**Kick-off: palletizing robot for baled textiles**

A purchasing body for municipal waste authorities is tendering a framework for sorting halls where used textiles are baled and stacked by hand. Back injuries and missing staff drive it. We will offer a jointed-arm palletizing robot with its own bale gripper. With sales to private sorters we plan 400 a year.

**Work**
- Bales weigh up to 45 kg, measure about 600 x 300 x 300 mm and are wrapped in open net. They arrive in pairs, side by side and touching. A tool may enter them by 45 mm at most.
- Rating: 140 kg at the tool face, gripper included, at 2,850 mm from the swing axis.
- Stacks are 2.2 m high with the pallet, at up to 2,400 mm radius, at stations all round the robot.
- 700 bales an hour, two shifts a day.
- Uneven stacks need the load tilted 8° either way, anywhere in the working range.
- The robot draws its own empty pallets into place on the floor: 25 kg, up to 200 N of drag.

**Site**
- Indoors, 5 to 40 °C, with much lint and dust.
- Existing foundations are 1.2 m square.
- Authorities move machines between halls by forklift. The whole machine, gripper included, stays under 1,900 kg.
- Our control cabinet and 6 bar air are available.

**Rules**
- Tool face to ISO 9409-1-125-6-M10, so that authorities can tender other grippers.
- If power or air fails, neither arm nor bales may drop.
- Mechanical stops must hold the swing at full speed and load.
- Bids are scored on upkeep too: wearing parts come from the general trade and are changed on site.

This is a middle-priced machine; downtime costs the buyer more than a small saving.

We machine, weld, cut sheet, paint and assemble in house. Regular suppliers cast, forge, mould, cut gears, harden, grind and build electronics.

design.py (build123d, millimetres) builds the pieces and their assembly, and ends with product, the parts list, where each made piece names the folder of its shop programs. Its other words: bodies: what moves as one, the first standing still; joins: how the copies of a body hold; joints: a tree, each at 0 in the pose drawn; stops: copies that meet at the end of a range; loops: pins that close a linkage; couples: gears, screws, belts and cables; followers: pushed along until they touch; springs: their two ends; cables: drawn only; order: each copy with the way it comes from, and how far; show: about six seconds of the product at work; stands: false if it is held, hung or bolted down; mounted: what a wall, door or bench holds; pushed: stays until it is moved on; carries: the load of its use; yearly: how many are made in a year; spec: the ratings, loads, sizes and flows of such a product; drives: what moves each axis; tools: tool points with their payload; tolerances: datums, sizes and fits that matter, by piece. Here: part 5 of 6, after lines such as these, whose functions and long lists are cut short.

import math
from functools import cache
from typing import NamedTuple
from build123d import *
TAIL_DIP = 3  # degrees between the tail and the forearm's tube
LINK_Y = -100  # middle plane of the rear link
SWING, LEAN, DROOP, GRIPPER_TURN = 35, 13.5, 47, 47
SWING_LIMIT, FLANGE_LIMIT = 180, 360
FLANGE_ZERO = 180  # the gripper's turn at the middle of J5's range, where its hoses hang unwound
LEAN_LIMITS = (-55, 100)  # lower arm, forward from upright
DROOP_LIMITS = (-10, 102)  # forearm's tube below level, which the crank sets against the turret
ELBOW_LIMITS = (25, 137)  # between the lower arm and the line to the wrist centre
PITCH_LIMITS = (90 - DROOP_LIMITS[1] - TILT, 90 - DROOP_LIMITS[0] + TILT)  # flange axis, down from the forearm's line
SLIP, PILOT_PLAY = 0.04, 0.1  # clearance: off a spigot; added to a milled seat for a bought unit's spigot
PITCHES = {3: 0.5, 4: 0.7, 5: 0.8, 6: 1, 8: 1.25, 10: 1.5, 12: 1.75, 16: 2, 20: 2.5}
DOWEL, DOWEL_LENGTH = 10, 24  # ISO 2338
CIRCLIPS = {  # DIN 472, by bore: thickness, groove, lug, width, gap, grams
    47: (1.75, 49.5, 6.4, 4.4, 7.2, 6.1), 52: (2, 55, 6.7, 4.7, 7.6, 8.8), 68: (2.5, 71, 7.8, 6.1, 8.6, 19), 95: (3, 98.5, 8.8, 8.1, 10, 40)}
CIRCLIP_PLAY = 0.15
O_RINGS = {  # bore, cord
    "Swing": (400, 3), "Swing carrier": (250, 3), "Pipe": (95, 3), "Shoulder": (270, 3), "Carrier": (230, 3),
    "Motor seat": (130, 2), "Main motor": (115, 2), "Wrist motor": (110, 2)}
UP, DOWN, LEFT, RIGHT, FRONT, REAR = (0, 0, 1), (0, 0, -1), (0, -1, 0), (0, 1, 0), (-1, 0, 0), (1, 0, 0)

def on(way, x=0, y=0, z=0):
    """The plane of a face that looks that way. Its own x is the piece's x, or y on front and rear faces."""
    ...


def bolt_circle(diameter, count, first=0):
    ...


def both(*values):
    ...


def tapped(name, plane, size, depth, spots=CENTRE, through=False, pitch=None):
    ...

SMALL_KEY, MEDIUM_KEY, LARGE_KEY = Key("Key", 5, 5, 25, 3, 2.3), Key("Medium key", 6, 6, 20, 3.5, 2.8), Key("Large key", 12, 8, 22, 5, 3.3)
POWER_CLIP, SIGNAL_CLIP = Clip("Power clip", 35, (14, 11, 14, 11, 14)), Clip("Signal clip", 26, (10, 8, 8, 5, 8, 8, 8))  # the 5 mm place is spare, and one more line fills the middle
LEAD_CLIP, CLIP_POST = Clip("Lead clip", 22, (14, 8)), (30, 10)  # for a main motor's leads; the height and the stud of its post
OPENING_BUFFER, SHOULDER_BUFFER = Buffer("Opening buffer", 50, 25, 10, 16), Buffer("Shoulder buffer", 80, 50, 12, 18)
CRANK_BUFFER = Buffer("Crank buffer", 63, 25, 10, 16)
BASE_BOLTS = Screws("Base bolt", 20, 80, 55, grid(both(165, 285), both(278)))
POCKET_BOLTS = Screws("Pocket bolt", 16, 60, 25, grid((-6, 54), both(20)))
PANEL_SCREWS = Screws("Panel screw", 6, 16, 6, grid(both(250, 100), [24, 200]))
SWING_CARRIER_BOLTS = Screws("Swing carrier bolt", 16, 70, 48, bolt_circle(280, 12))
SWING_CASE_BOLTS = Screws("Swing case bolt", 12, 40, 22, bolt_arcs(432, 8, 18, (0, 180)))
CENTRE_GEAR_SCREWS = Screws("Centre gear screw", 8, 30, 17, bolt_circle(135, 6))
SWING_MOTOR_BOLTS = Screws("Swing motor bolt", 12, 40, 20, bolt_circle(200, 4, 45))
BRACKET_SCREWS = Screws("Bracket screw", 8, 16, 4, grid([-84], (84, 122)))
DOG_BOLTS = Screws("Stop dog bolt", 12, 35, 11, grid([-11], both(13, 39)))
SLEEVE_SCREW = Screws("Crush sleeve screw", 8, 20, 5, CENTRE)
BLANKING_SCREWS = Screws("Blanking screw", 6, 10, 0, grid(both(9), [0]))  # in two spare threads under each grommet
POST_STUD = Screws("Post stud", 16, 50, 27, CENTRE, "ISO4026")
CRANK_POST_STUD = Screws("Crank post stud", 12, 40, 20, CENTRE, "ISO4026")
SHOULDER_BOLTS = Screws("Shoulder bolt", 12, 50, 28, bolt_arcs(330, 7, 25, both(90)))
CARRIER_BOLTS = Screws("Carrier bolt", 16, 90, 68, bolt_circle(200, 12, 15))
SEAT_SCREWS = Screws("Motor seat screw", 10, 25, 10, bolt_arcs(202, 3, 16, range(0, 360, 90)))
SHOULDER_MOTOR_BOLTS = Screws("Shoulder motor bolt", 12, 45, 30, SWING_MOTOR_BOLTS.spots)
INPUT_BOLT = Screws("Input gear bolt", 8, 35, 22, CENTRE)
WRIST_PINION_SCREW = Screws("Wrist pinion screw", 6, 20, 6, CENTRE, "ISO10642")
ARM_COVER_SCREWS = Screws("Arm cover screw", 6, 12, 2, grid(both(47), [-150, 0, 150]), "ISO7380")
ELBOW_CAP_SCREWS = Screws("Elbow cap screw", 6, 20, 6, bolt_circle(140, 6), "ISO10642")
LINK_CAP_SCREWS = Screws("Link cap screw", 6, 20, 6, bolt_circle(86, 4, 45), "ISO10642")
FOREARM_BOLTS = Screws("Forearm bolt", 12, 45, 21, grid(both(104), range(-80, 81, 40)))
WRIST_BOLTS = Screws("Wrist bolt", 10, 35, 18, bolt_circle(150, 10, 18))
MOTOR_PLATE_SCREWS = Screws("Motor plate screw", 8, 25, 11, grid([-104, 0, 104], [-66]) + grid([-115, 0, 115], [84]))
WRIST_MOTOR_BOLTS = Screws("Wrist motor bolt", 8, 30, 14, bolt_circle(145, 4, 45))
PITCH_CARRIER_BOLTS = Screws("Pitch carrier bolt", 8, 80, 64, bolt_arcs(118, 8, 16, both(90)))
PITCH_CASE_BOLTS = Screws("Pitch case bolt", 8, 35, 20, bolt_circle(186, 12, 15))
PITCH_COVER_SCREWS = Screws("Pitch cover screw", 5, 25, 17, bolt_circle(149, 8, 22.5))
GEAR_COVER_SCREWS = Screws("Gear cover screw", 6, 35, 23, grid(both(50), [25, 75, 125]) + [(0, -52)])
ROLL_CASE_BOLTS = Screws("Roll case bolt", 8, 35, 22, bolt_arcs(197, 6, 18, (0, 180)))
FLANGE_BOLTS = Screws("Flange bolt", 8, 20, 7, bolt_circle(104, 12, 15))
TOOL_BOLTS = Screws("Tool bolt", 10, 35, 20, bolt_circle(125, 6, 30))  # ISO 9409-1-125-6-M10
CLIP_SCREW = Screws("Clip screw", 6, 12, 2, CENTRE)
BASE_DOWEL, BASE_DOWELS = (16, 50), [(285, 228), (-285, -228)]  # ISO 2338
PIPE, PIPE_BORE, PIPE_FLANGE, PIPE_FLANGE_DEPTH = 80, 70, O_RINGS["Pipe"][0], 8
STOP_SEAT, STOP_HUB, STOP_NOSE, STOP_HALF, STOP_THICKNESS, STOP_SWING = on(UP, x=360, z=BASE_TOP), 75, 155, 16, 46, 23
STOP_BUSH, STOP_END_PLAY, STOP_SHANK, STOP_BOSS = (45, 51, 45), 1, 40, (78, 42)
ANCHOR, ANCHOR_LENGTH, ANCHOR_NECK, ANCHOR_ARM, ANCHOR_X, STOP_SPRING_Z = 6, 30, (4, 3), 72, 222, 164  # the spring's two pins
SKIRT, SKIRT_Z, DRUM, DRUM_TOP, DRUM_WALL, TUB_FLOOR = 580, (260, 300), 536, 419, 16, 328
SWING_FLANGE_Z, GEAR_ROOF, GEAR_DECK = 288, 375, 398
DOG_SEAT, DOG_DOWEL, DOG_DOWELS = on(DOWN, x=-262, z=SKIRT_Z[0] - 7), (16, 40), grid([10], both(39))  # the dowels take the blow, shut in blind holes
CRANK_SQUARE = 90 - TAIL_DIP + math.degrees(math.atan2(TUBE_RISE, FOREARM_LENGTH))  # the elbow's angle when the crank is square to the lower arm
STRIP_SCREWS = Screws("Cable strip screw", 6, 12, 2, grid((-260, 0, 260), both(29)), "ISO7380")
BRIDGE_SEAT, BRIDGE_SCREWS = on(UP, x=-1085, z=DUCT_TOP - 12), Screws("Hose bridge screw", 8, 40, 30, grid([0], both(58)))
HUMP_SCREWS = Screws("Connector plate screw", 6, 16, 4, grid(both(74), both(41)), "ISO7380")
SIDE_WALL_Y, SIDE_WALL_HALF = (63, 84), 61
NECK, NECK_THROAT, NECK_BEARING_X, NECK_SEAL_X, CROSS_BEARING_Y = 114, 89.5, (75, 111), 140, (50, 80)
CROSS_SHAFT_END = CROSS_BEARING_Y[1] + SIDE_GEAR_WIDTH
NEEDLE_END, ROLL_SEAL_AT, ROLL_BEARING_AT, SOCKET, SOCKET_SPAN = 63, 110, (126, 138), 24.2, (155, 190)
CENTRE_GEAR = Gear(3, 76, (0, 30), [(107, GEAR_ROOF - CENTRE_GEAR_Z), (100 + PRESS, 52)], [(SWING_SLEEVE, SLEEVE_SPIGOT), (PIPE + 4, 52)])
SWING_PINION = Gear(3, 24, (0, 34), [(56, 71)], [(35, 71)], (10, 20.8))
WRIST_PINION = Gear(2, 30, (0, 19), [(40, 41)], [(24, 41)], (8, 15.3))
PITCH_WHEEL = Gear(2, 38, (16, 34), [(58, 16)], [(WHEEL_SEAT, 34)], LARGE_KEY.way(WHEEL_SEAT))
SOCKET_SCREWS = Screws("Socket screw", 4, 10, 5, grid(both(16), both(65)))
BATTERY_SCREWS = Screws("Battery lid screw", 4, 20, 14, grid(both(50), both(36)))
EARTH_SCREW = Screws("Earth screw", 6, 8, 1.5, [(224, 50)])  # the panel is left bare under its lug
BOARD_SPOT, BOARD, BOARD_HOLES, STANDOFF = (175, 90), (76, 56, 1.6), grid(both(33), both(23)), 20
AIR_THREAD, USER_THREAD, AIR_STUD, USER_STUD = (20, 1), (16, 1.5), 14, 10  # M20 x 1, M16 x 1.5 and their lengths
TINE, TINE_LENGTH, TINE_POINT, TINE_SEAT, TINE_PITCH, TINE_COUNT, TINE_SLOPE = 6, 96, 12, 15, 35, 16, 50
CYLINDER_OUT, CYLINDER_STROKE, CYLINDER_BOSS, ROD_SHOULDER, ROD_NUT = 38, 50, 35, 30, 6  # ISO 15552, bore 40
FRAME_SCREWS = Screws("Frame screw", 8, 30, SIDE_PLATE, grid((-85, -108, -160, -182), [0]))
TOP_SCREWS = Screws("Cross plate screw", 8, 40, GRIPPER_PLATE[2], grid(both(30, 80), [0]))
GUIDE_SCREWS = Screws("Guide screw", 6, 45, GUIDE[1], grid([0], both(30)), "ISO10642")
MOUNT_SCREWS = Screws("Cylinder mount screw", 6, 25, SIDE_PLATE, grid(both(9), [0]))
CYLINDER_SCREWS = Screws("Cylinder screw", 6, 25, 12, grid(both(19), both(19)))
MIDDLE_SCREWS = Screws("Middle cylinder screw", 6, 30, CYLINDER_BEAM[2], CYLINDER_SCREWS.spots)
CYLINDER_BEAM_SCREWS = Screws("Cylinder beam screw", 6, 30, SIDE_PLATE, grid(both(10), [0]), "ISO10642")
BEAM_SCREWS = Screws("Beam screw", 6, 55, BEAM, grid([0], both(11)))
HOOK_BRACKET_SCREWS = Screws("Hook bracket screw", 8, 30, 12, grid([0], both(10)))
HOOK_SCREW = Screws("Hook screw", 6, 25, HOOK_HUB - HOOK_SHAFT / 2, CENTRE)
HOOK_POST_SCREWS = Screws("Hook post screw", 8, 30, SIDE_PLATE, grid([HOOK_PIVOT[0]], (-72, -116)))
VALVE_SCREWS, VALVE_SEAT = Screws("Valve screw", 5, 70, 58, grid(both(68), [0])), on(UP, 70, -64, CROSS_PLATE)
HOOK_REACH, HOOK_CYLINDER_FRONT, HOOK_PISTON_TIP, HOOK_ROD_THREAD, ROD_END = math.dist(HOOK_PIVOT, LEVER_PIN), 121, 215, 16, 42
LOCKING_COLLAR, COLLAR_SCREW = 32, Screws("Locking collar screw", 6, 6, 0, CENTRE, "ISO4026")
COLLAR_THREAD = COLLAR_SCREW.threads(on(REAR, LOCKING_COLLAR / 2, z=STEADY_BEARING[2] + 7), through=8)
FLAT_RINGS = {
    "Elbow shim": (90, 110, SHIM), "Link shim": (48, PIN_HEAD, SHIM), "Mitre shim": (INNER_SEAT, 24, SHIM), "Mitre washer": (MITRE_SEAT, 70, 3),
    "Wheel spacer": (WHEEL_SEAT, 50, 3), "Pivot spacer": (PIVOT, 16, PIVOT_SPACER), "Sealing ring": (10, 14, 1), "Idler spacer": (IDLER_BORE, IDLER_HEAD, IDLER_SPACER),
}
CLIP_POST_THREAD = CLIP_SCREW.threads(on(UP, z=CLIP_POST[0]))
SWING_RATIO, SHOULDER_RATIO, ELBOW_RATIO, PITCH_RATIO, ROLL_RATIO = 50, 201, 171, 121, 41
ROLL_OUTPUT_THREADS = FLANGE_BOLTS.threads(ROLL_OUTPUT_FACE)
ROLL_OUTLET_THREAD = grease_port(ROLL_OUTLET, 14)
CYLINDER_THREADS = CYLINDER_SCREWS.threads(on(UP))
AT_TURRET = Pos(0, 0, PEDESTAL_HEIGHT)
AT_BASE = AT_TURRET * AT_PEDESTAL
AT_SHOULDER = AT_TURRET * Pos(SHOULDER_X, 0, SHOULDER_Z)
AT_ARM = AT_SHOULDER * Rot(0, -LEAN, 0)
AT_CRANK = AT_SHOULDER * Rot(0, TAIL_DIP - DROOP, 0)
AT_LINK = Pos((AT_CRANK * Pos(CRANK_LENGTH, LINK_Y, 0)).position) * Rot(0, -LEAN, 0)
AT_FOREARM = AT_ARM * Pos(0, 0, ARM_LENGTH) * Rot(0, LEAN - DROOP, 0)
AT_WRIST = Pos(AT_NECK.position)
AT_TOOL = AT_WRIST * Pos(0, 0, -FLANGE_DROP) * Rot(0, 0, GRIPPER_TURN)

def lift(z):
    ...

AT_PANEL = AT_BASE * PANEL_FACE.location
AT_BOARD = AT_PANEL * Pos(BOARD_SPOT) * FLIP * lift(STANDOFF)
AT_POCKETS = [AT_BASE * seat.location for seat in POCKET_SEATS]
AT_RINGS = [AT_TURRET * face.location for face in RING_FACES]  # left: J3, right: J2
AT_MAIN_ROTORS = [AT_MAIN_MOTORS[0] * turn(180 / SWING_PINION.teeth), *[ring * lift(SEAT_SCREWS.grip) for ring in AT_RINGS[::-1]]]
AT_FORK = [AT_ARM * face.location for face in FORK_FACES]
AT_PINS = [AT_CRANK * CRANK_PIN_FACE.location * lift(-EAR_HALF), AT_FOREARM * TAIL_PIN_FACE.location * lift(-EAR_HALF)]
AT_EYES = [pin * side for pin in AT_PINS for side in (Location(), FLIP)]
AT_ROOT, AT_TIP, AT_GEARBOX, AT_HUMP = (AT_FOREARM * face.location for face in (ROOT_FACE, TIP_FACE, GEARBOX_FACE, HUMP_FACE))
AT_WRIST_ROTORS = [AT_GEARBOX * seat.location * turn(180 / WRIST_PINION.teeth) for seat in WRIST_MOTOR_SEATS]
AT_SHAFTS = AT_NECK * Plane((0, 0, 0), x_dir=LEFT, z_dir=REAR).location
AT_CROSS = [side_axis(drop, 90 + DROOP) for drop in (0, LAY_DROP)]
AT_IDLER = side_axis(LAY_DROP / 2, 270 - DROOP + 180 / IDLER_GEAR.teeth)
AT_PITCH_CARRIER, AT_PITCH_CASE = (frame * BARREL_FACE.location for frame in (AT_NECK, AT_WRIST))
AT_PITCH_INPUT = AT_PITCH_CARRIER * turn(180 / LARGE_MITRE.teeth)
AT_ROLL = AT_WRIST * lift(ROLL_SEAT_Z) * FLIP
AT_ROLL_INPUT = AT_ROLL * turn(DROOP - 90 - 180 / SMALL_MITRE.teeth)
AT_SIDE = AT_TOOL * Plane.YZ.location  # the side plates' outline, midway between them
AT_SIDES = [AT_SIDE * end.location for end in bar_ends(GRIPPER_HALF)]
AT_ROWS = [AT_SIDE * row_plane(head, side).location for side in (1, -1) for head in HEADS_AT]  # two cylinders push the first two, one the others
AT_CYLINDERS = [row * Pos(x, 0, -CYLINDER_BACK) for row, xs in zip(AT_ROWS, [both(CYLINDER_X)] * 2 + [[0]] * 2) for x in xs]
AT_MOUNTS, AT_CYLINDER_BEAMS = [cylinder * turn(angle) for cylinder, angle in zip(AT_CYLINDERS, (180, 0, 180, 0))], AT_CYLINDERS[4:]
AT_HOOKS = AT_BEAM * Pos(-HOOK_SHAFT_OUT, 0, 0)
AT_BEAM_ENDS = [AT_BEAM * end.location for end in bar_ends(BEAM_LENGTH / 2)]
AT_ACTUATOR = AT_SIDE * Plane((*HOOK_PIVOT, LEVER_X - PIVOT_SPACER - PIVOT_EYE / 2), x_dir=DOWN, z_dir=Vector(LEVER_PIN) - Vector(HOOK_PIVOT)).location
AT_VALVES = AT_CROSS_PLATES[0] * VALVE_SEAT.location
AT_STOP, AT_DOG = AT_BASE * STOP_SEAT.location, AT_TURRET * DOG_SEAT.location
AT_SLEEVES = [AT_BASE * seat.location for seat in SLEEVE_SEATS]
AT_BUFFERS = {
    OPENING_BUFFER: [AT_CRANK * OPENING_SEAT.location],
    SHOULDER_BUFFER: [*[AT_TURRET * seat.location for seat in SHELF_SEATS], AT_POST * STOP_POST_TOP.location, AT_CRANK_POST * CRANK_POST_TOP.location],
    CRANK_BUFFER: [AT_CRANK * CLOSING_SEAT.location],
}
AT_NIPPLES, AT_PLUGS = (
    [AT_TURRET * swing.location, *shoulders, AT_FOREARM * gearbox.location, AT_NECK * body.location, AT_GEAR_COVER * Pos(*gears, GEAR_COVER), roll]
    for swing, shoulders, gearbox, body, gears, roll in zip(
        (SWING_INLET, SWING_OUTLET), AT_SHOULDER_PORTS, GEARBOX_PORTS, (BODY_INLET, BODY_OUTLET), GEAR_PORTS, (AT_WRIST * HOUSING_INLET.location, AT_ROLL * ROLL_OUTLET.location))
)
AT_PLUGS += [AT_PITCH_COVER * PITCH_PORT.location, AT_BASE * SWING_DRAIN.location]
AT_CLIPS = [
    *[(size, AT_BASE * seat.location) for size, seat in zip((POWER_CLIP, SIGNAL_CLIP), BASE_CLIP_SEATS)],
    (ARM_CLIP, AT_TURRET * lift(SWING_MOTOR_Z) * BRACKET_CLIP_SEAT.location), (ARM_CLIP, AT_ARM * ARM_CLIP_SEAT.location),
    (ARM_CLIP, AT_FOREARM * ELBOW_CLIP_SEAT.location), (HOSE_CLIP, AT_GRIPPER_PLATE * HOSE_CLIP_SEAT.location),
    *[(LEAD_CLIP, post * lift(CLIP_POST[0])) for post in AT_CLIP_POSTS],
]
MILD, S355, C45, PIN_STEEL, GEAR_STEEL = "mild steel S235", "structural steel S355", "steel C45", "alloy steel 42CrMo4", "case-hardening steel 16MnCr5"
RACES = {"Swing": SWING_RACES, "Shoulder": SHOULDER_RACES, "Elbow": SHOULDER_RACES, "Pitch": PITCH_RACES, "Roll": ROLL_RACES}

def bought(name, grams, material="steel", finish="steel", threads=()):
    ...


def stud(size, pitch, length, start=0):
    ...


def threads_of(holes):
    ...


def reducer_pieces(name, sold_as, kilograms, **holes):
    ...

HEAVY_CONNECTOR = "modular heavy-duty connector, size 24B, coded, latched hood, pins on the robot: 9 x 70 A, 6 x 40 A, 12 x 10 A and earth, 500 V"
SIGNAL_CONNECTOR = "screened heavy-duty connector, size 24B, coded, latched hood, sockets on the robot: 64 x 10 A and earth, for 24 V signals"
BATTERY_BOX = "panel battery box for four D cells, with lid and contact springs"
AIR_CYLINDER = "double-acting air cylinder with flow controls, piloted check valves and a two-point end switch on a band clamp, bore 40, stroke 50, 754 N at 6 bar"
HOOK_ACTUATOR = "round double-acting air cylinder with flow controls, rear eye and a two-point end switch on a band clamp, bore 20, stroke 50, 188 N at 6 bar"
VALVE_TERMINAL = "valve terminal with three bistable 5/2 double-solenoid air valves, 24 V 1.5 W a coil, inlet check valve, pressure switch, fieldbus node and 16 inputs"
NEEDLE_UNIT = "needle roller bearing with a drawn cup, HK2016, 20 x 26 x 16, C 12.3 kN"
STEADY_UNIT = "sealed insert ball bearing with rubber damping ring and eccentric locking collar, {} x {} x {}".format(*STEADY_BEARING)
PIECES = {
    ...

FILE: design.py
    **reducer_pieces("Roll", f"cycloidal reducer RV-42N class, {ROLL_RATIO}:1, 410 N m", (3.4, 4.5, 0.3, 0.4), carrier=ROLL_OUTPUT_THREADS, case=ROLL_OUTLET_THREAD),
    "Small mitre gear": bought("hardened stock mitre gear, module 2.5, 18 teeth, bore 17 with keyway", 150, GEAR_STEEL),
    "Large mitre gear": bought("hardened stock mitre gear, module 3, 28 teeth, bore 42 with keyway", 560, GEAR_STEEL),
    **{key.name: bought(f"parallel key DIN6885 A {key.width} x {key.height} x {key.length}, steel C45", key.width * key.height * key.length / 138, C45)
       for key in (SMALL_KEY, MEDIUM_KEY, LARGE_KEY)},
    **{f"Needle bearing {part}": bought(NEEDLE_UNIT, 9.5, "bearing steel 100Cr6", "ground steel") for part in ("cup", "needles")},
    **{f"Steady bearing {part}": bought(STEADY_UNIT, 70, "bearing steel 100Cr6", "ground steel", part == "inner" and threads_of(COLLAR_THREAD)) for part in ("inner", "outer")},
    "Steady bearing ring": bought(STEADY_UNIT, 50, "rubber NBR", "black rubber"),
    "Base dowel": {"bought": "ISO2338 {}x{}".format(*BASE_DOWEL)},
    "Dowel": {"bought": f"ISO2338 {DOWEL}x{DOWEL_LENGTH}"},
    "Diamond pin": bought(f"hardened diamond locating pin {DOWEL} x {DOWEL_LENGTH}, ground p6 press-fit shank, relieved head {DOWEL - SLIP}", 11, "hardened alloy steel", "ground steel"),
    "Stop dog dowel": bought("hardened parallel pin ISO 8734, {} m6 x {}".format(*DOG_DOWEL), 62, "hardened alloy steel", "ground steel"),
    "Spring anchor": bought(f"grooved pin with neck DIN 1469, {ANCHOR} x {ANCHOR_LENGTH}", 6),
    **{f"{name} O-ring": {"bought": f"ORING {bore}x{cord}", "material": "rubber NBR"} for name, (bore, cord) in O_RINGS.items()},
    **{f"Circlip {bore}": bought(f"bore circlip DIN 472 {bore} x {thickness}, groove {groove} x {thickness + CIRCLIP_PLAY}", grams, "spring steel", "blackened steel")
       | {"flexible": True} for bore, (thickness, groove, *_, grams) in CIRCLIPS.items()},
    **{name: bought("shim ring {} x {} x {}, steel, DIN 988".format(*FLAT_RINGS[name]), grams) for name, grams in (("Elbow shim", 24), ("Link shim", 8), ("Mitre shim", 1.8))},
    **{name: bought("ground spacer ring {} x {} x {}, steel".format(*FLAT_RINGS[name]), grams)
       for name, grams in (("Wheel spacer", 16), ("Mitre washer", 57), ("Pivot spacer", 10), ("Idler spacer", 1.2))},
    "End washer": bought("countersunk shaft end washer 36 x 5 for M6, steel", 37, finish="blackened steel"),
    "Sealing ring": bought("flat sealing ring DIN 7603 {} x {} x {}, copper, for M10".format(*FLAT_RINGS["Sealing ring"]), 0.6, "copper", "copper"),
    **{size.name: bought(f"long-legged cable clamp {size.bore} mm, band 15 wide, rubber-lined steel, M6", 0.7 * size.bore, finish="black rubber") for size, _ in AT_CLIPS},
    "Earth lug": bought("crimped earth lug for 6 mm2 wire and an M6 screw", 4, "copper", "tin"),
    "Clip nut": {"bought": "ISO4032 M6"},
    "Rod nut": {"bought": "ISO4035 M12x1.25"},
    "Rod washer": {"bought": "ISO7089 M12"},
    "Hook rod nut": {"bought": "ISO4035 M8"},
    "Board screw": {"bought": "ISO4762 M3x6"},

    "Standoff": bought("hexagon standoff M3 x 20, male 6", 4, "brass", "brass", stud(3, 0.5, 6) + threads_of(tapped("thread", on(UP, z=STANDOFF), 3, 8))),
    "Eye bolt": bought("eye bolt DIN580 M16, 700 kg", 280, finish="zinc steel", threads=stud(16, 2, 27)),
    **{size.name: bought(f"solid polyurethane stop buffer {size.diameter} x {size.height}, 92 Shore A, M{size.stud} stud", size.diameter ** 2 * size.height / 800,
                         "polyurethane rubber", "#e6b616 rubber", stud(size.stud, PITCHES[size.stud], size.stud_length)) for size in AT_BUFFERS},
    "Stop bush": bought("sintered bronze bush {} x {} x {}".format(*STOP_BUSH), 135, "sintered bronze", "bronze"),
    "Clip post": bought("hexagon standoff M6 x {}, male {}".format(*CLIP_POST), 34, finish="zinc steel", threads=stud(6, 1, CLIP_POST[1]) + threads_of(CLIP_POST_THREAD)),
    "Pipe bush": bought(f"push-in cable protection bush for {PIPE_BORE} mm tube, ribbed", 14, "PA6", "black plastic"),
    "Pivot screw": bought("shoulder screw 8 x 25, M6, ISO 7379, 12.9", 17, finish="blackened steel", threads=stud(6, 1, 11)),
    "Grease nipple": bought("cone grease nipple M10x1, hexagon 11", 7, finish="zinc steel", threads=stud(10, 1, 6)),
    "Grease plug": bought("screw plug DIN908 M10x1, steel, hexagon socket 5", 7, finish="blackened steel", threads=stud(10, 1, 8)),
    "Grommet": bought("rubber grommet sleeve 45 x 34 x 28", 25, "rubber", "black rubber"),
    "Air fitting": bought("push-in bulkhead union M20x1 for 10 mm air tube", 50, "brass", "nickel", stud(*AIR_THREAD, AIR_STUD)),
    "User socket": bought("circular connector, 12 poles, M16 panel socket with plug, 24 V 2 A", 45, "brass", "nickel", stud(*USER_THREAD, USER_STUD)),
    "Blanking plug": bought("blanking plug M16 x 1.5, polyamide", 4, "PA6", "black plastic", stud(*USER_THREAD, 6)),
    "Heavy socket": bought(HEAVY_CONNECTOR, 350, "aluminium", "#a9abad paint"),
    "Heavy plug": bought(HEAVY_CONNECTOR, 520, "aluminium", "#a9abad paint"),
    "Signal socket": bought(SIGNAL_CONNECTOR, 330, "aluminium", "#a9abad paint"),
    "Signal plug": bought(SIGNAL_CONNECTOR, 500, "aluminium", "#a9abad paint"),
    "Battery box": bought(BATTERY_BOX, 150, "ABS", "black plastic"),
    "Battery lid": bought(BATTERY_BOX, 60, "ABS", "black plastic"),
    "Cell": bought("alkaline cell D (LR20) 1.5 V", 140),
    "Cylinder body": bought(AIR_CYLINDER, 650, "aluminium", "anodised aluminium", threads_of(CYLINDER_THREADS)),
    "Cylinder rod": bought(AIR_CYLINDER, 285, finish="chrome", threads=stud(12, 1.25, 24, ROD_SHOULDER + 24)),
    "Cylinder switch": bought(AIR_CYLINDER, 20, "PA6", "black plastic"),
    "Hook actuator body": bought(HOOK_ACTUATOR, 160, "aluminium", "anodised aluminium"),
    "Hook actuator rod": bought(HOOK_ACTUATOR, 65, finish="chrome", threads=stud(8, 1.25, 20, HOOK_PISTON_TIP)),
    "Hook actuator switch": bought(HOOK_ACTUATOR, 15, "PA6", "black plastic"),
    "Rod end": bought("male rod end M8, bore 8, ball 16 wide", 42, finish="zinc steel", threads=stud(8, 1.25, 27, 27 - ROD_END)),
    "Shaft collar": bought("one-piece clamp collar 20 x 40 x 15, with its M6 screw", 105, finish="blackened steel"),
    "Hook bush": bought("sintered bronze bush 20 x 24 x 12", 11, "sintered bronze", "bronze"),
    "Valve block": bought(VALVE_TERMINAL, 900, "aluminium", "#4f7890 paint"),
}

# ---------------------------------------------------------------- Bodies and joins


def copies(name, *numbers):
    return [f"{name}-{n}" for n in numbers]


def one(*names):
    return [f"{name}-1" for name in names]


def lot(screws, *patterns):
    """The copies of a screw pattern, where it is used for the first, second, ... time."""
    count = len(screws.spots)
    return [f"{screws.name}-{(n - 1) * count + k + 1}" for n in patterns or [1] for k in range(count)]


def inner(number, *numbers):
    return copies(f"Bearing {number} inner", *numbers)


def outer(number, *numbers):
    return copies(f"Bearing {number} outer", *numbers)


def bearing(number, n=1):
    return inner(number, n) + outer(number, n)


def motor_frames(name, *numbers):
    bearings = [copy for n in numbers for copy in copies(f"{name} bearing", 2 * n - 1, 2 * n)]
    return [f"{name} {part}-{n}" for n in numbers for part in ("stator", "brake", "encoder", "cap")] + bearings


def whole_motor(name, n):
    return motor_frames(name, n) + copies(f"{name} rotor", n)


def reducer_cases(*names):
    return [f"{name} {copy}" for name in names for copy in ("reducer case-1", "reducer bearing-1", "reducer bearing-2", "output seal-1")]


def reducer(name, with_input=True):
    return [f"{name} reducer {copy}" for copy in ["case-1", "carrier-1", "bearing-1", "bearing-2"] + ["input-1"] * with_input]


def tines(row):
    return copies("Tine", *range((row - 1) * TINE_COUNT + 1, row * TINE_COUNT + 1))


def link_pivot(n):
    return [f"Link pin-{n}", f"Link collar-{n}", f"Link shim-{n}", f"Link cap-{n}", *lot(LINK_CAP_SCREWS, n), *inner(30208, 2 * n - 1, 2 * n)]


def pin_pair(n):
    return [f"Dowel-{n}", f"Diamond pin-{n}"]


def plugs(*numbers):
    return copies("Sealing ring", *numbers) + copies("Grease plug", *numbers)


def ports(*numbers):
    return copies("Grease nipple", *numbers) + plugs(*numbers)


def clip(n):
    sizes = [size for size, _ in AT_CLIPS[:n]]
    return [f"{sizes[-1].name}-{sizes.count(sizes[-1])}", *lot(CLIP_SCREW, n)]


ON_PITCH_SPINDLE = [*one("Large mitre gear", "Needle bearing cup", "Spindle seal"), *copies("Large key", 1, 2), *inner(6012, 1, 2), *outer(6005, 1)]
ON_SHAFT_STUB = [*one("Outer shaft", "Pitch wheel", "Rod seal"), *copies("Large key", 3, 4), *inner(6008, 1)]
ON_ROLL_SPINDLE = [*one("Small mitre gear", "Key"), *inner(6005, 1)]
ON_INNER_SHAFT = ["Roll wheel-1", *copies("Medium key", 3, 4)]
ROW_CYLINDERS = {1: (1, 2), 2: (3, 4), 3: (5,), 4: (6,)}
BODIES = {
    "base": one("Floor plate", "Base"),
    "turret": [
        *one("Turret", "Large seal", "Harness bracket", "Stop dog", "Stop post", "Post stud", "Crank post", "Crank post stud"), *reducer_cases("Swing", "Shoulder", "Elbow"),
        *motor_frames("Main motor", 1, 2, 3), *outer(6820, 1), *[f"{name}-{n}" for name in ("Shoulder plate", "Motor seat", "Grommet") for n in (1, 2)],
        "Swing O-ring-1", *copies("Shoulder O-ring", 1, 2), *copies("Motor seat O-ring", 1, 2), *copies("Main motor O-ring", 1, 2, 3), *clip(3), "Clip nut-1",
        *ports(1), *copies("Grease nipple", 2, 3), *copies("Stop dog dowel", 1, 2), *copies("Clip post", 1, 2, 3), *clip(7), *clip(8), *clip(9),
        *copies("Shoulder buffer", 1, 2, 3, 4), *lot(DOG_BOLTS), *lot(SWING_CASE_BOLTS), *lot(SWING_MOTOR_BOLTS), *lot(BRACKET_SCREWS),
        *lot(SHOULDER_BOLTS, 1, 2), *lot(SEAT_SCREWS, 1, 2), *lot(SHOULDER_MOTOR_BOLTS, 1, 2), *lot(BLANKING_SCREWS, 1, 2),
    ],
    "lower arm": [
        *one("Lower arm", "Shoulder reducer carrier", "Arm cover"), "Carrier O-ring-2", *outer(30212, 1, 2), *copies("Large seal", 2, 3), *copies("Elbow cap", 1, 2),
        *lot(CARRIER_BOLTS, 2), *lot(ARM_COVER_SCREWS), *lot(ELBOW_CAP_SCREWS, 1, 2), *copies("Elbow shim", 1, 2), *clip(4), *plugs(3), *inner(6217, 1),
    ],
    "crank": [*one("Crank", "Elbow reducer carrier", "Carrier O-ring", "Crank buffer", "Opening buffer"), *lot(CARRIER_BOLTS, 1), *link_pivot(1), *plugs(2), *outer(6217, 1)],
    "rear link": ["Rear link-1", *outer(30208, 1, 2, 3, 4), *copies("Link seal", 1, 2, 3, 4)],
    "forearm": [
        *one("Elbow casing", "Forearm", "Wrist body", "Elbow pin", "Cable strip", "Connector plate", "Motor plate", "Shaft seal", "Pitch reducer carrier"),
        "Air fitting-3", "User socket-2", "Elbow collar-1", *copies("Dowel", 1, 2, 3), *copies("Diamond pin", 1, 2, 3, 4), *link_pivot(2), *motor_frames("Wrist motor", 1, 2),
        *inner(30212, 1, 2), *outer(6012, 1, 2), *outer(6906, 1), *outer(6205, 1, 2), *inner(6813, 1), *ports(4, 5), *clip(5),
        *one("Neck seal", "Seal sleeve", "Circlip 95", "Circlip 68", "Circlip 52"), *outer(6008, 1), *copies("Wrist motor O-ring", 1, 2),
        *one("Hose bridge", "Blanking plug"), *lot(BRIDGE_SCREWS),
        *lot(FOREARM_BOLTS), *lot(STRIP_SCREWS), *lot(HUMP_SCREWS), *lot(MOTOR_PLATE_SCREWS), *lot(WRIST_MOTOR_BOLTS, 1, 2), *lot(WRIST_BOLTS), *lot(PITCH_CARRIER_BOLTS),
    ],
    "wrist": [
        *one("Wrist housing", "Pitch cover", "Gear cover", "Idler pin", "Pivot seal"), *copies("Idler spacer", 1, 2), *reducer_cases("Pitch", "Roll"), *ports(6, 7), *plugs(8), "Circlip 52-2",
        *outer(6813, 1), *outer(6205, 3, 4), *inner(6000, 1, 2), *lot(PITCH_CASE_BOLTS), *lot(PITCH_COVER_SCREWS), *lot(GEAR_COVER_SCREWS), *lot(ROLL_CASE_BOLTS),
    ],
    "gripper": [
        *one("Tool flange", "Roll reducer carrier", "Gripper plate", "Hook beam", "Hook post", "Pivot spacer", "Pivot screw", "Valve block"), "Dowel-4", "Diamond pin-5",
        *[f"{name}-{n}" for name in ("Side plate", "Cross plate", "Guide plate", "Cylinder beam", "Hook bracket", "Hook bush") for n in (1, 2)],
        *copies("Cylinder mount", 1, 2, 3, 4), *copies("Cylinder body", *range(1, 7)), *copies("Cylinder switch", *range(1, 7)), *clip(6),
        *lot(FLANGE_BOLTS), *lot(TOOL_BOLTS), *lot(HOOK_POST_SCREWS), *lot(VALVE_SCREWS),
        *[screw for screws in (TOP_SCREWS, MIDDLE_SCREWS, BEAM_SCREWS, HOOK_BRACKET_SCREWS) for screw in lot(screws, 1, 2)],
        *[screw for screws in (FRAME_SCREWS, GUIDE_SCREWS, MOUNT_SCREWS, CYLINDER_SCREWS, CYLINDER_BEAM_SCREWS) for screw in lot(screws, 1, 2, 3, 4)],
    ],
    "swing input": [*one("Swing reducer input", "Centre gear"), *inner(6820, 1), *lot(CENTRE_GEAR_SCREWS)],
    "swing rotor": one("Main motor rotor", "Swing pinion", "Pinion cap", INPUT_BOLT.name),
    "shoulder rotor": ["Main motor rotor-2", "Shoulder reducer input-1", *lot(INPUT_BOLT, 2)],
    "elbow rotor": ["Main motor rotor-3", "Elbow reducer input-1", *lot(INPUT_BOLT, 3)],
    "pitch input": ["Pitch reducer input-1", "Large mitre gear-2"],
    "outer shaft": [
        *one("Pitch spindle", "Shaft stub", "Needle bearing needles", "Mitre washer", "Wheel spacer", "Circlip 47"), *ON_PITCH_SPINDLE, *ON_SHAFT_STUB,
        *copies("Steady bearing outer", 1, 2), *copies("Steady bearing ring", 1, 2),
    ],
    "pitch rotor": one("Wrist motor rotor", "Wrist pinion", "End washer", "Wrist pinion screw"),
    "roll input": ["Roll reducer input-1", "Small mitre gear-4"],
    "lay shaft": ["Cross shaft-2", "Small mitre gear-3", "Side gear-2", "Key-3", "Medium key-2", *inner(6205, 3, 4)],
    "idler": ["Idler gear-1", *outer(6000, 1, 2)],
    "cross shaft": ["Cross shaft-1", "Small mitre gear-2", "Side gear-1", "Key-2", "Medium key-1", *inner(6205, 1, 2)],
    "inner shaft": [*one("Inner shaft", "Roll spindle", "Mitre shim"), *ON_ROLL_SPINDLE, *ON_INNER_SHAFT, *inner(6906, 1), *copies("Steady bearing inner", 1, 2), *lot(COLLAR_SCREW, 1, 2)],
    "roll rotor": ["Wrist motor rotor-2", "Wrist pinion-2", "End washer-2", "Wrist pinion screw-2"],
    **{f"tines {row}": [f"Tine bar-{row}", *tines(row), *[f"{name}-{n}" for name in ("Cylinder rod", "Rod nut", "Rod washer", "Floating nut") for n in rods]]
       for row, rods in ROW_CYLINDERS.items()},
    "hooks": [*one("Hook shaft", "Hook lever"), "Pivot spacer-2", "Pivot screw-2", *copies("Pallet hook", 1, 2), *copies("Shaft collar", 1, 2), *lot(HOOK_SCREW, 1, 2, 3)],
    "hook cylinder": one("Hook actuator body", "Hook actuator switch"),
    "hook rod": [*one("Hook actuator rod", "Hook rod", "Rod end"), *copies("Hook rod nut", 1, 2)],
    "swing stop": ["Swing stop-1", "Stop bush-1", "Spring anchor-2"],
}

LEGS = copies("Pedestal leg", 1, 2, 3, 4)
WELDS = {  # MAG fillet welds
    "Floor plate-1": LEGS, "Top plate-1": LEGS, "Side rail-1": LEGS[::2], "Side rail-2": LEGS[1::2], "End rail-1": LEGS[:2], "End rail-2": LEGS[2:],
    "Pedestal panel-1": LEGS[:2], "Pedestal panel-2": LEGS[2:], **{f"Pocket plate-{n}": [f"Fork pocket-{n}"] for n in (1, 2, 3, 4)},
}
# Dowels, grooved pins and bronze bushes are drawn at their nominal size; they are sold with the oversize that grips
# The bolted faces of the wrist's grease rooms, the motor plate and the elbow caps get liquid gasket, which is no join here
PRESS_FITS = {
    "Top plate-1": copies("Base dowel", 1, 2),
    "Base-1": one("Cable pipe", "Stop pivot", "Spring anchor"),
    "Swing stop-1": BODIES["swing stop"][1:],
    "Cable pipe-1": ["Pipe bush-1"],
    "Turret-1": ["Large seal-1", *outer(6820, 1), *copies("Grommet", 1, 2), *copies("Stop dog dowel", 1, 2)],
    "Centre gear-1": inner(6820, 1),
    "Lower arm-1": [*outer(30212, 1, 2), *copies("Large seal", 2, 3)],
    "Crank-1": outer(6217, 1),
    "Rear link-1": BODIES["rear link"][1:],
    "Link pin-1": ["Crank-1"],
    "Link pin-2": ["Elbow casing-1"],
    "Elbow pin-1": ["Elbow casing-1", "Elbow collar-1", *inner(30212, 1, 2)],
    "Elbow casing-1": ["Shaft seal-1", *outer(6008, 1), *pin_pair(1), *pin_pair(3)],
    "Forearm-1": pin_pair(2),
    "Motor plate-1": outer(6906, 1),
    **{f"{name} reducer case-1": [f"{name} output seal-1"] for name in RACES},
    **{f"Shoulder plate-{n}": [f"Shoulder O-ring-{n}"] for n in (1, 2)},  # squeezed 20% between spigot and reducer
    "Pitch spindle-1": ON_PITCH_SPINDLE,
    "Shaft stub-1": ON_SHAFT_STUB,
    "Outer shaft-1": copies("Steady bearing ring", 1, 2),
    "Roll spindle-1": ON_ROLL_SPINDLE,
    "Inner shaft-1": ON_INNER_SHAFT,
    "Roll wheel-1": inner(6906, 1),
    **{BODIES[shaft][0]: BODIES[shaft][1:] for shaft in ("cross shaft", "lay shaft", "idler", "pitch input", "roll input")},
    "Wrist body-1": ["Neck seal-1", "Seal sleeve-1", "Diamond pin-4", *outer(6012, 1, 2), *outer(6205, 1, 2), *inner(6813, 1)],
    "Wrist housing-1": ["Idler pin-1", "Pivot seal-1", *outer(6813, 1), *outer(6205, 3, 4)],
    "Roll reducer carrier-1": ["Diamond pin-5"],
    "Tool flange-1": ["Dowel-4"],
    "Hook bracket-1": ["Hook bush-1"],
    "Hook bracket-2": ["Hook bush-2"],
    **{f"Tine bar-{row}": tines(row) for row in ROW_CYLINDERS},
}
CLAMPED = {
    "Hook shaft-1": copies("Shaft collar", 1, 2), "Hook actuator body-1": ["Hook actuator switch-1"],
    **{f"Cylinder body-{n}": [f"Cylinder switch-{n}"] for rods in ROW_CYLINDERS.values() for n in rods},
}
SNAPPED = {"Wrist body-1": ["Circlip 95-1", "Circlip 52-1"], "Wrist housing-1": ["Circlip 52-2"], "Elbow casing-1": ["Circlip 68-1"], "Pitch spindle-1": ["Circlip 47-1"]}
JOINS = {"weld": WELDS, "press": PRESS_FITS, "clamp": CLAMPED, "snap": SNAPPED}

# ---------------------------------------------------------------- Motion


def point(frame, at=(0, 0, 0)):
    return list((frame * Pos(at)).position)


def heading(frame, way=UP):
    return list(((frame * Pos(way)).position - frame.position).normalized())


def hinge(name, carrier, body, frame, way=UP, **more):
    return {"name": name, "type": "hinge", "on": carrier, "moves": body, "at": point(frame), "axis": heading(frame, way), **more}


def spindle(body, carrier, frame):
    return hinge(body, carrier, body, frame)


def from_pose(limits, pose):
    return [round(limit - pose, 1) for limit in limits]


def couple(follows, drive, ratio, *between, **more):
    return {"follows": follows, "drive": drive, "ratio": ratio, "between": between, **more}


# J3 turns the crank against the turret, and the rear link carries that to the elbow. J2 and J3 limit each other: the controller keeps the elbow
# within its limits, with the crank's two buffers behind them, and the gripper off base and floor. It uses J4 to 10 degrees each side of plumb.
J3_RANGE = from_pose([-droop for droop in DROOP_LIMITS[::-1]], -DROOP)
FREE_LEAN = ELBOW_LIMITS[0] - CRANK_SQUARE + DROOP_LIMITS[1] - TAIL_DIP  # here the elbow allows all of J3's range
FREE_DROOP = sum(LEAN_LIMITS) / 2 + TAIL_DIP  # and here the parallelogram is square in the middle of J2's
JOINTS = [
    hinge("J1", "base", "turret", AT_TURRET * lift(SKIRT_Z[0]), range=from_pose(both(SWING_LIMIT), SWING)),
    hinge("J2", "turret", "lower arm", AT_SHOULDER, LEFT, range=from_pose(LEAN_LIMITS, LEAN), after={"J3": round(DROOP - FREE_DROOP, 1)}),
    hinge("J3", "turret", "crank", AT_SHOULDER * Pos(0, LINK_Y, 0), RIGHT, range=J3_RANGE, after={"J2": round(FREE_LEAN - LEAN, 1)}),
    hinge("elbow", "lower arm", "forearm", AT_FOREARM, RIGHT),
    hinge("J4", "forearm", "wrist", AT_WRIST, LEFT, range=from_pose(PITCH_LIMITS, 90 - DROOP)),
    hinge("J5", "wrist", "gripper", AT_TOOL, range=from_pose(both(FLANGE_LIMIT), GRIPPER_TURN - FLANGE_ZERO)),
    hinge("link pivot", "crank", "rear link", AT_LINK, RIGHT),
    spindle("swing input", "turret", AT_TURRET * lift(GEAR_ROOF)),
    spindle("swing rotor", "turret", AT_MAIN_ROTORS[0]),
    spindle("shoulder rotor", "turret", AT_MAIN_ROTORS[1]),
    spindle("elbow rotor", "turret", AT_MAIN_ROTORS[2]),
    spindle("pitch input", "wrist", AT_PITCH_INPUT),
    spindle("outer shaft", "forearm", AT_SHAFTS * lift(NECK_BEARING_X[0])),
    spindle("pitch rotor", "forearm", AT_WRIST_ROTORS[0]),
    spindle("roll input", "wrist", AT_ROLL_INPUT),
    spindle("lay shaft", "wrist", AT_CROSS[1] * lift(SIDE_WALL_Y[0])),
    spindle("idler", "wrist", AT_IDLER * lift(CROSS_SHAFT_END)),
    spindle("cross shaft", "forearm", AT_CROSS[0] * lift(SIDE_WALL_Y[0])),
    spindle("inner shaft", "forearm", AT_SHAFTS * lift(ROLL_BEARING_AT[0])),
    spindle("roll rotor", "forearm", AT_WRIST_ROTORS[1]),
    *[hinge(f"tines {row}", "gripper", f"tines {row}", AT_CYLINDERS[rods[0] - 1], type="slide", range=[0, CYLINDER_STROKE]) for row, rods in ROW_CYLINDERS.items()],
    hinge("hooks", "gripper", "hooks", AT_HOOKS, DOWN),
    hinge("hook cylinder", "gripper", "hook cylinder", AT_ACTUATOR, REAR),
    hinge("hook rod", "hook cylinder", "hook rod", AT_ACTUATOR * lift(HOOK_CYLINDER_FRONT), DOWN, type="slide", range=[0, CYLINDER_STROKE]),
    hinge("swing stop", "base", "swing stop", AT_STOP * lift(STOP_THICKNESS / 2), range=both(STOP_SWING)),
]
LOOPS = [
    {"between": ["rear link", "forearm"], "at": point(AT_PINS[1]), "axis": RIGHT},
    {"between": ["hook rod", "hooks"], "at": point(AT_ACTUATOR, (0, 0, HOOK_REACH)), "axis": heading(AT_HOOKS)},
]
SWING_GEARING, WRIST_GEARING = CENTRE_GEAR.teeth / SWING_PINION.teeth, PITCH_WHEEL.teeth / WRIST_PINION.teeth
COUPLES = [
    couple("swing input", "J1", SWING_RATIO, "Swing reducer input-1", "Swing reducer carrier-1", unit=True),
    couple("swing rotor", "swing input", -SWING_GEARING, "Swing pinion-1", "Centre gear-1"),
    couple("shoulder rotor", "J2", -SHOULDER_RATIO, "Shoulder reducer input-1", "Shoulder reducer carrier-1", unit=True),
    couple("elbow rotor", "J3", -ELBOW_RATIO, "Elbow reducer input-1", "Elbow reducer carrier-1", unit=True),
    couple("pitch input", "J4", -PITCH_RATIO, "Pitch reducer input-1", "Pitch reducer carrier-1", unit=True),
    couple("outer shaft", "pitch input", (1 - PITCH_RATIO) / PITCH_RATIO, "Large mitre gear-1", "Large mitre gear-2"),  # 1:1, less the housing's own turn
    couple("pitch rotor", "outer shaft", -WRIST_GEARING, "Wrist pinion-1", "Pitch wheel-1"),
    couple("roll input", "J5", -ROLL_RATIO, "Roll reducer input-1", "Roll reducer carrier-1", unit=True),
    couple("lay shaft", "roll input", -1, "Small mitre gear-3", "Small mitre gear-4"),
    couple("idler", "lay shaft", -1, "Idler gear-1", "Side gear-2"),
    couple("cross shaft", "idler", -1, "Side gear-1", "Idler gear-1"),  # J4 also carries the idler round, which the J5 motor makes up
    couple("inner shaft", "cross shaft", -1, "Small mitre gear-1", "Small mitre gear-2"),
    couple("roll rotor", "inner shaft", -WRIST_GEARING, "Wrist pinion-2", "Roll wheel-1"),
]


def servo(joint, motor, n, rated, peak, speed, **more):
    return {"joint": joint, "by": [f"{motor} stator-{n}", f"{motor} rotor-{n}"], "rated": rated, "peak": peak, "speed": speed, "brake": True, **more}


# Rated: motor torque x ratio x 0.85 (0.77 through the J5 train), or the reducer's rating where that is less. Peak: within the reducer's limit.
# The J3 motor turns the crank, so the forearm's moment goes by the rear link and not through the J2 reducer: at full
# reach and load each of the two holds under 4,700 N m, not J2 their sum.
DRIVES = [
    servo("J1", "Main motor", 1, 4000, 8000, 140),
    servo("J2", "Main motor", 2, 4900, 12000, 115),
    servo("J3", "Main motor", 3, 4350, 11000, 135),
    servo("J4", "Wrist motor", 1, 800, 2000, 135),
    servo("J5", "Wrist motor", 2, 380, 1000, 420, **{"with": "J4"}),
    # Where two cylinders push a row, the forces are those of the pair
    *[{"joint": f"tines {row}", "by": [f"Cylinder body-{rods[0]}", f"Cylinder rod-{rods[0]}"], "rated": 525 * len(rods), "peak": 750 * len(rods), "speed": 300}
      for row, rods in ROW_CYLINDERS.items()],
    {"joint": "hook rod", "by": one("Hook actuator body", "Hook actuator rod"), "rated": 110, "peak": 155, "speed": 200},
]


def level_move(seconds, swing, shoulder, crank, roll, reach, hooks):
    """A step of the palletizing cycle, with the flange kept level."""
    joints = {"J1": swing, "J2": shoulder, "J3": crank, "J4": crank, "J5": roll, "hook rod": hooks}
    return {"move": joints | {f"tines {row}": reach for row in ROW_CYLINDERS}, "seconds": seconds}


OUT = FOLDED = CYLINDER_STROKE
SHOW = [
    level_move(1.1, 0, 32, -10, -47, 0, FOLDED),  # down onto the bales on the conveyor
    level_move(0.4, 0, 32, -10, -47, OUT, FOLDED),
    level_move(0.9, 0, -5, 23, -47, OUT, FOLDED),
    level_move(1.5, -125, 25, 25, 43, OUT, FOLDED),  # over to the pallet
    level_move(0.8, -125, 48, 4, 43, OUT, FOLDED),
    level_move(0.4, -125, 48, 4, 43, 0, FOLDED),
    level_move(1.5, 0, 0, 0, 0, 0, 0),
]

# ---------------------------------------------------------------- Order of assembly


def put(names, frame=None, travel=0, way=UP):
    """The copies come in along the frame's z, or along another of its directions."""
    names = [names] if isinstance(names, str) else names
    return {"put": names, "from": heading(frame, way), "travel": travel} if travel else {"put": names}


def put_along(name, frame, *moves):
    return {"put": [name], "path": [list((frame * Pos(move)).position - frame.position) for move in moves]}


def drive_in(screws, frame, *patterns, way=UP):
    return put(lot(screws, *patterns), frame, screws.length + 30, way)


def drive_in_singly(screws, frame, *patterns):
    return [put(screw, frame, screws.length + 10) for screw in lot(screws, *patterns)]


def group(name, *steps):
    return {"group": name, "steps": steps}


def plug_steps(n):
    return [put(copy, AT_PLUGS[n - 1], 20) for copy in plugs(n)]


def port_steps(n):
    return [put(f"Grease nipple-{n}", AT_NIPPLES[n - 1], 20), *plug_steps(n)]


def clip_steps(n):
    return [put(copy, AT_CLIPS[n - 1][1], 25) for copy in clip(n)]


def buffer_steps(size, *numbers):
    return [put(f"{size.name}-{n}", AT_BUFFERS[size][n - 1], 25) for n in numbers]


def pedestal_steps():
    return [
        put("Floor plate-1"), put(LEGS, AT_BASE, 50), put(copies("Pedestal panel", 1, 2), AT_BASE, 1000),
        put(copies("Side rail", 1, 2) + copies("End rail", 1, 2), AT_BASE, 100), put("Top plate-1", AT_BASE, 50), put(copies("Base dowel", 1, 2), AT_BASE, 50),
    ]


def swing_steps():
    up = AT_TURRET
    sleeves = [step for n, seat in enumerate(AT_SLEEVES, 1) for step in (put(f"Crush sleeve-{n}", seat, 30), put(lot(SLEEVE_SCREW, n), seat, 75))]
    return [
        group("swing reducer", put(reducer("Swing")), put("Swing output seal-1", up, 40, DOWN),
              put("Centre gear-1", up, 30), drive_in(CENTRE_GEAR_SCREWS, up), put(bearing(6820), up, 30)),
        group("turret", put("Turret-1"), put("Swing O-ring-1", up, 60, DOWN), put("@swing reducer", up, 200, DOWN), drive_in(SWING_CASE_BOLTS, up, way=DOWN),
              put(copies("Stop dog dowel", 1, 2), AT_DOG, 40), put("Stop dog-1", AT_DOG, 40), drive_in(DOG_BOLTS, AT_DOG)),
        group("finger", put("Swing stop-1"), put("Stop bush-1", up, 60), put("Spring anchor-2", up, 30, DOWN)),
        group("foot", put("Base-1"), *clip_steps(1), *clip_steps(2), *plug_steps(9), *sleeves, put("Spring anchor-1", up, 40), put("@finger", up, 100),
              put("Stop pivot-1", up, 120), put("Stop spring-1", AT_BASE, 40, LEFT), put("Cable pipe-1", up, 60), put(one("Pipe O-ring", "Swing carrier O-ring"), up, 280),
              put("@turret", up, 300), put(lot(SWING_CARRIER_BOLTS), up, 200, DOWN)),
        put("@foot", up, 100), *drive_in_singly(BASE_BOLTS, up), put("Large seal-1", up, 40), put("Pipe bush-1", up, 30),
        put(copies("Clip post", 1, 2, 3), up, 30), *clip_steps(7), *clip_steps(8), *clip_steps(9), drive_in(CRANK_POST_STUD, up), put("Crank post-1", up, 40),
        put("Harness bracket-1", up, 30), drive_in(BRACKET_SCREWS, up), *clip_steps(3), put("Clip nut-1", up, 20, RIGHT),
        drive_in(POST_STUD, up), put("Stop post-1", up, 40), *buffer_steps(SHOULDER_BUFFER, 1, 2, 3, 4), *port_steps(1), put("Main motor O-ring-1", up, 20),
        group("swing motor", put(whole_motor("Main motor", 1)), put("Swing pinion-1", up, 80, DOWN), put("Pinion cap-1", up, 30, DOWN), drive_in(INPUT_BOLT, up, way=DOWN)),
        put("@swing motor", up, 120), drive_in(SWING_MOTOR_BOLTS, up),
    ]


def shoulder_steps():
    steps = [
        group("crank", put("Crank-1"), put(outer(6217, 1) + inner(6217, 1), AT_CRANK, 60, RIGHT), *buffer_steps(CRANK_BUFFER, 1), *buffer_steps(OPENING_BUFFER, 1), *plug_steps(2)),
        group("hubs", put("Lower arm-1"), *plug_steps(3), *clip_steps(4), put("@crank", AT_ARM, 160, LEFT)),
        put("@hubs", AT_TURRET, 500),
    ]
    for n, ring, name, motor in ((1, AT_RINGS[0], "Elbow", 3), (2, AT_RINGS[1], "Shoulder", 2)):
        steps += [
            group(f"{name} reducer", put(reducer(name, with_input=False)), put(f"{name} output seal-1", ring, 50, DOWN)),
            group(f"{name} motor", put(whole_motor("Main motor", motor)), put(f"{name} reducer input-1", ring, 60, DOWN), drive_in(INPUT_BOLT, ring, motor, way=DOWN)),
            put(f"Carrier O-ring-{n}", ring, 130), put(f"@{name} reducer", ring, 130), put(lot(CARRIER_BOLTS, n), ring, 150),
            put(f"Shoulder O-ring-{n}", ring, 20), put(f"Shoulder plate-{n}", ring, 40),
            drive_in(SHOULDER_BOLTS, ring, n), put(f"Motor seat O-ring-{n}", ring, 30), put(f"Motor seat-{n}", ring, 40), drive_in(SEAT_SCREWS, ring, n),
            put(f"Main motor O-ring-{motor}", ring, 30), put(f"@{name} motor", ring, 130), drive_in(SHOULDER_MOTOR_BOLTS, ring, n),
            put(f"Grommet-{n}", ring, 50), drive_in(BLANKING_SCREWS, ring, n), put(f"Grease nipple-{n + 1}", ring, 30),
        ]
    return steps

def neck_steps():
    back, ahead = AT_SHAFTS, AT_TIP
    return [
        group("roll spindle", put("Roll spindle-1"), put(bearing(6005), back, 70)),
        group("spindles", put("Pitch spindle-1"), put(one("Needle bearing cup", "Needle bearing needles"), ahead, 30), put("Spindle seal-1", back, 80),
              put(bearing(6012, 2), ahead, 80), put(bearing(6012, 1), ahead, 60), put("Mitre washer-1", ahead, 40), put("Large key-1", back, 20, REAR),
              put("@roll spindle", back, 180), put("Circlip 47-1", back, 60), put("Mitre shim-1", ahead, 40), put("Key-1", back, 20, REAR),
              put("Large mitre gear-1", ahead, 70), put("Small mitre gear-1", ahead, 40)),
        put("Wrist body-1"), put("@spindles", back, 160), put("Circlip 95-1", back, 90), put("Neck seal-1", back, 60),
        put_along("Large key-2", back, (7, 0, 0), (0, 0, 40)), *port_steps(5),  # the key follows the seal, whose lip it would cut
    ]


def forearm_steps():
    back, ahead = AT_SHAFTS, AT_TIP
    steady = [put([f"Steady bearing {part}-{n}" for part in ("inner", "outer", "ring")], way, 600) for n, way in ((1, ahead), (2, back))]
    steps = [
        group("stub", put("Shaft stub-1"), put("Rod seal-1", back, 20), put("Large key-3", back, 20, REAR)),
        group("long shafts", put("Inner shaft-1"), *steady, drive_in(COLLAR_SCREW, back, 1, 2, way=REAR), put("Medium key-3", back, 20, REAR),
              put("Outer shaft-1", back, 1700), put("@stub", back, 230)),
        group("neck", *neck_steps()),
        put("Elbow casing-1"), put("Shaft seal-1", back, 90), put(bearing(6008), back, 90), put("Circlip 68-1", back, 70),
        put(pin_pair(1), ahead, 30), put(pin_pair(3), back, 30), put("@long shafts", ahead, 200),
        put("Wheel spacer-1", back, 80), put_along("Large key-4", back, (7, 0, 0), (0, 0, 70)), put("Pitch wheel-1", back, 80),
        put_along("Medium key-4", back, (5, 0, 0), (0, 0, 50)), put("Roll wheel-1", back, 50),
        put(bearing(6906), back, 30), put("Motor plate-1", back, 30), drive_in(MOTOR_PLATE_SCREWS, back), *port_steps(4), *clip_steps(5),
        put("Forearm-1", ahead, 1650), *drive_in_singly(FOREARM_BOLTS, ahead),
        put(pin_pair(2), ahead, 30), put("@neck", ahead, 60), *drive_in_singly(WRIST_BOLTS, ahead),
    ]
    for n in (1, 2):
        steps += [
            group(f"wrist motor {n}", put(whole_motor("Wrist motor", n)), put(f"Wrist pinion-{n}", ahead, 60), put(f"End washer-{n}", ahead, 20),
                  drive_in(WRIST_PINION_SCREW, ahead, n)),
            put(f"Wrist motor O-ring-{n}", back, 20), put(f"@wrist motor {n}", back, 90), drive_in(WRIST_MOTOR_BOLTS, back, n),
        ]
    return steps


def wrist_steps():
    left, right, down = AT_PITCH_CASE, AT_CROSS[0], AT_ROLL
    steps = [
        put_along("Wrist housing-1", AT_WRIST, (0, 23, 0), (0, 0, -250)), put("Seal sleeve-1", right, 40), put("Pivot seal-1", right, 40),
        put(bearing(6813), right, 30), put("Diamond pin-4", left, 80),
        group("pitch reducer", put(reducer("Pitch")), put("Pitch output seal-1", right, 50), put("Large mitre gear-2", right, 40)),
        put("@pitch reducer", left, 110), drive_in(PITCH_CARRIER_BOLTS, left), drive_in(PITCH_CASE_BOLTS, left),
        put("Pitch cover-1", left, 30), drive_in(PITCH_COVER_SCREWS, left), *plug_steps(8),
    ]
    for n in (1, 2):
        steps += [
            group(f"cross shaft {n}", put(f"Cross shaft-{n}"), put(bearing(6205, 2 * n - 1), right, 60), put(bearing(6205, 2 * n), right, 60),
                  put([f"Key-{1 + n}", f"Medium key-{n}"], right, 30, REAR), put(f"Small mitre gear-{n + 1}", left, 30)),
            put(f"@cross shaft {n}", right, 100), put(f"Circlip 52-{n}", right, 40), put(f"Side gear-{n}", right, 30),
        ]
    return steps + [
        group("idler", put("Idler gear-1"), put(bearing(6000, 1), left, 20), put("Idler spacer-2", right, 20), put(bearing(6000, 2), right, 20),
              put("Idler pin-1", right, 50), put("Idler spacer-1", left, 30)),
        put("@idler", right, 40),
        put("Gear cover-1", right, 40), drive_in(GEAR_COVER_SCREWS, right), *port_steps(6),
        group("roll reducer", put(reducer("Roll")), put("Diamond pin-5", down, 30), put("Roll output seal-1", down, 30), put("Small mitre gear-4", AT_WRIST, 30)),
        put("@roll reducer", down, 50), drive_in(ROLL_CASE_BOLTS, down), put("Tool flange-1", down, 30), drive_in(FLANGE_BOLTS, down),
        put("Dowel-4", down, 40), *port_steps(7),
    ]


def linkage_steps():
    steps = [put("@upper arm", AT_ARM, 400, (-0.5, 0, 1)), put("Elbow pin-1", AT_FORK[0], 360), put("Elbow collar-1", AT_FORK[1], 70)]
    for n, face in enumerate(AT_FORK, 1):
        steps += [
            put(f"Large seal-{n + 1}", face, 60), put(bearing(30212, n), face, 50),
            put(f"Elbow shim-{n}", face, 20), put(f"Elbow cap-{n}", face, 20), drive_in(ELBOW_CAP_SCREWS, face, n),
        ]
    eyes = [step for n, eye in enumerate(AT_EYES, 1) for step in (put(bearing(30208, n), eye, 50), put(f"Link seal-{n}", eye, 20))]
    collars = [put(f"Link collar-{n}", pin, 30, DOWN) for n, pin in enumerate(AT_PINS, 1)]
    steps += [group("link", put("Rear link-1"), *eyes, *collars), put("@link", AT_CRANK, 250, REAR)]
    for n, pin in enumerate(AT_PINS, 1):
        steps += [put(f"Link pin-{n}", pin, 160), put(f"Link shim-{n}", pin, 20), put(f"Link cap-{n}", pin, 20), drive_in(LINK_CAP_SCREWS, pin, n)]
    return steps


def cover_steps():
    out = AT_PANEL
    steps = [
        put("Arm cover-1", AT_ARM, 20, REAR), drive_in(ARM_COVER_SCREWS, AT_ARM, way=REAR),
        put(one("Cable strip", "Connector plate"), AT_HUMP, 30), drive_in(STRIP_SCREWS, AT_HUMP), drive_in(HUMP_SCREWS, AT_HUMP),
        put(["Air fitting-3", "User socket-2", *one("Blanking plug", "Hose bridge")], AT_HUMP, 30), drive_in(BRIDGE_SCREWS, AT_HUMP),
        group("panel", put("Connector panel-1"), put(copies("Standoff", 1, 2, 3, 4), AT_BOARD, 20), put("Battery board-1", AT_BOARD, 20),
              put(copies("Board screw", 1, 2, 3, 4), AT_BOARD, 20), put([*copies("Air fitting", 1, 2), *one("User socket", "Earth lug")], out, 30), drive_in(EARTH_SCREW, out),
              put(one("Heavy socket", "Heavy plug"), out, 40), put(one("Signal socket", "Signal plug"), out, 40), drive_in(SOCKET_SCREWS, out, 1, 2),
              put("Battery box-1", out, 80), put(copies("Cell", 1, 2, 3, 4), out, 80), put("Battery lid-1", out, 20), drive_in(BATTERY_SCREWS, out)),
        put("@panel", out, 90), drive_in(PANEL_SCREWS, out),
    ]
    for n, seat in enumerate(AT_POCKETS, 1):
        steps += [
            group(f"fork pocket {n}", put(f"Pocket plate-{n}"), put(f"Fork pocket-{n}", seat, 20), put(f"Eye bolt-{n}", seat, 40)),
            put(f"@fork pocket {n}", seat, 80, REAR),
            *[put_along(bolt, seat, (0, 0, 150), (250, 0, 0)) for bolt in lot(POCKET_BOLTS, n)],  # in over the pocket, then down beside it
        ]
    return steps


def gripper_steps():
    left, right = AT_SIDES
    steps = [
        put("Side plate-1"), put("Hook post-1", left, 20), drive_in(HOOK_POST_SCREWS, right), put(copies("Cross plate", 1, 2), right, 20), drive_in(FRAME_SCREWS, left, 1, 2),
        put("Side plate-2", right, 20), drive_in(FRAME_SCREWS, right, 3, 4), put("Valve block-1", AT_VALVES, 20), drive_in(VALVE_SCREWS, AT_VALVES),
    ]
    for n in (1, 2):
        combs = [step for row in (n, n + 2) for step in comb_steps(row)]
        steps += [group(f"head {n}", put(f"Guide plate-{n}"), *combs), put(f"@head {n}", AT_TOOL, 100, DOWN), drive_in(GUIDE_SCREWS, AT_TOOL, 2 * n - 1, 2 * n, way=DOWN)]
    for n, beam in enumerate(AT_CYLINDER_BEAMS, 1):
        steps += cylinder_steps(4 + n, f"Cylinder beam-{n}", drive_in(MIDDLE_SCREWS, beam, n))
        steps += [drive_in(CYLINDER_BEAM_SCREWS, beam, 2 * n - 1, way=FRONT), drive_in(CYLINDER_BEAM_SCREWS, beam, 2 * n, way=REAR)]
    for n, mount in enumerate(AT_MOUNTS, 1):
        steps += [*cylinder_steps(n, f"Cylinder mount-{n}", drive_in(CYLINDER_SCREWS, mount, n)), drive_in(MOUNT_SCREWS, mount, n, way=FRONT)]
    return steps + hook_steps()


def comb_steps(row):
    ahead = AT_ROWS[row - 1]
    comb = group(f"comb {row}", put(f"Tine bar-{row}"), put(copies("Floating nut", *ROW_CYLINDERS[row]), ahead, 30), put(tines(row), ahead, 30))
    return [comb, put(f"@comb {row}", ahead, 40, DOWN)]


def cylinder_steps(n, holder, screws):
    """The piston rod is then turned into its floating nut, and locked."""
    place = AT_CYLINDERS[n - 1]
    unit = group(f"cylinder {n}", put([f"Cylinder {part}-{n}" for part in ("body", "rod", "switch")]), put(holder, place, 70), screws,
                 put(f"Rod nut-{n}", place, 30), put(f"Rod washer-{n}", place, 30))
    return [unit, {"put": [f"@cylinder {n}"], "path": [[22 * part for part in heading(place, DOWN)], [0, 0, 220]]}]


def hook_steps():
    left, right = AT_BEAM_ENDS
    link = [put(copy, AT_ACTUATOR, 30) for copy in ("Hook rod nut-1", "Hook rod-1", "@rod end")]
    return [
        *[group(f"hook bearing {n}", put(f"Hook bracket-{n}"), put(f"Hook bush-{n}", end, 20)) for n, end in enumerate(AT_BEAM_ENDS, 1)],
        group("hook shaft", put("Hook shaft-1"), put("Pallet hook-1", left, 250), put("Pallet hook-2", right, 250), put("Hook lever-1", left, 130), drive_in(HOOK_SCREW, AT_TOOL, 1, 2, 3)),
        group("hook unit", put("Hook beam-1"), put("@hook bearing 1", left, 20), drive_in(HOOK_BRACKET_SCREWS, left, 1), put_along("@hook shaft", AT_TOOL, (65, 0, 0), (0, -100, 0)),
              put("@hook bearing 2", right, 70), drive_in(HOOK_BRACKET_SCREWS, right, 2), put("Shaft collar-1", left, 60), put("Shaft collar-2", right, 60)),
        put("@hook unit", AT_TOOL, 40, DOWN), drive_in(BEAM_SCREWS, AT_TOOL, 1, 2, way=DOWN),
        group("rod end", put("Rod end-1"), put("Hook rod nut-2", AT_ACTUATOR, 30, DOWN)), group("hook link", put(BODIES["hook cylinder"] + ["Hook actuator rod-1"]), *link),
        put(copies("Pivot spacer", 1, 2), left, 20), put_along("@hook link", AT_SIDE, (0, 0, -7), (0, 100, 0)), put(copies("Pivot screw", 1, 2), left, 60),
    ]


ORDER = [
    *pedestal_steps(), *swing_steps(), *shoulder_steps(),
    group("upper arm", *forearm_steps(), *wrist_steps()), *linkage_steps(), *cover_steps(), group("gripper", *gripper_steps()),
    put("Gripper plate-1", AT_TOOL, 40, DOWN), drive_in(TOOL_BOLTS, AT_TOOL, way=DOWN), *clip_steps(6), put("@gripper", AT_TOOL, 100, DOWN), *drive_in_singly(TOP_SCREWS, AT_TOOL, 1, 2),
]


def via(body, frame, *stations):
    return [[body, point(frame, at), heading(frame, way)] for at, way in stations]


def cable(diameter, finish, *runs):
    return {"d": diameter, "finish": finish, "through": [station for run in runs for station in run]}


def through_clip(body, n, u, v, way=RIGHT):
    size, place = AT_CLIPS[n - 1]
    return via(body, place, ((u - size.reach, 0, size.height + v), way))


PIPE_LANES = bolt_circle(17, 3) + [bolt_circle(47, 10)[k] for k in (9, 4, 6, 0, 1, 2, 3, 8, 5, 7)]  # each on the side where it leaves
POWER_LANES = {lane: POWER_CLIP.lane(k) for k, lane in enumerate((0, 6, 1, 7, 2))}
SIGNAL_LANES = {lane: SIGNAL_CLIP.lane(k) for k, lane in enumerate((12, 3, 4, 10, 5, 8, 9))} | {11: (-0.8, -0.5)}
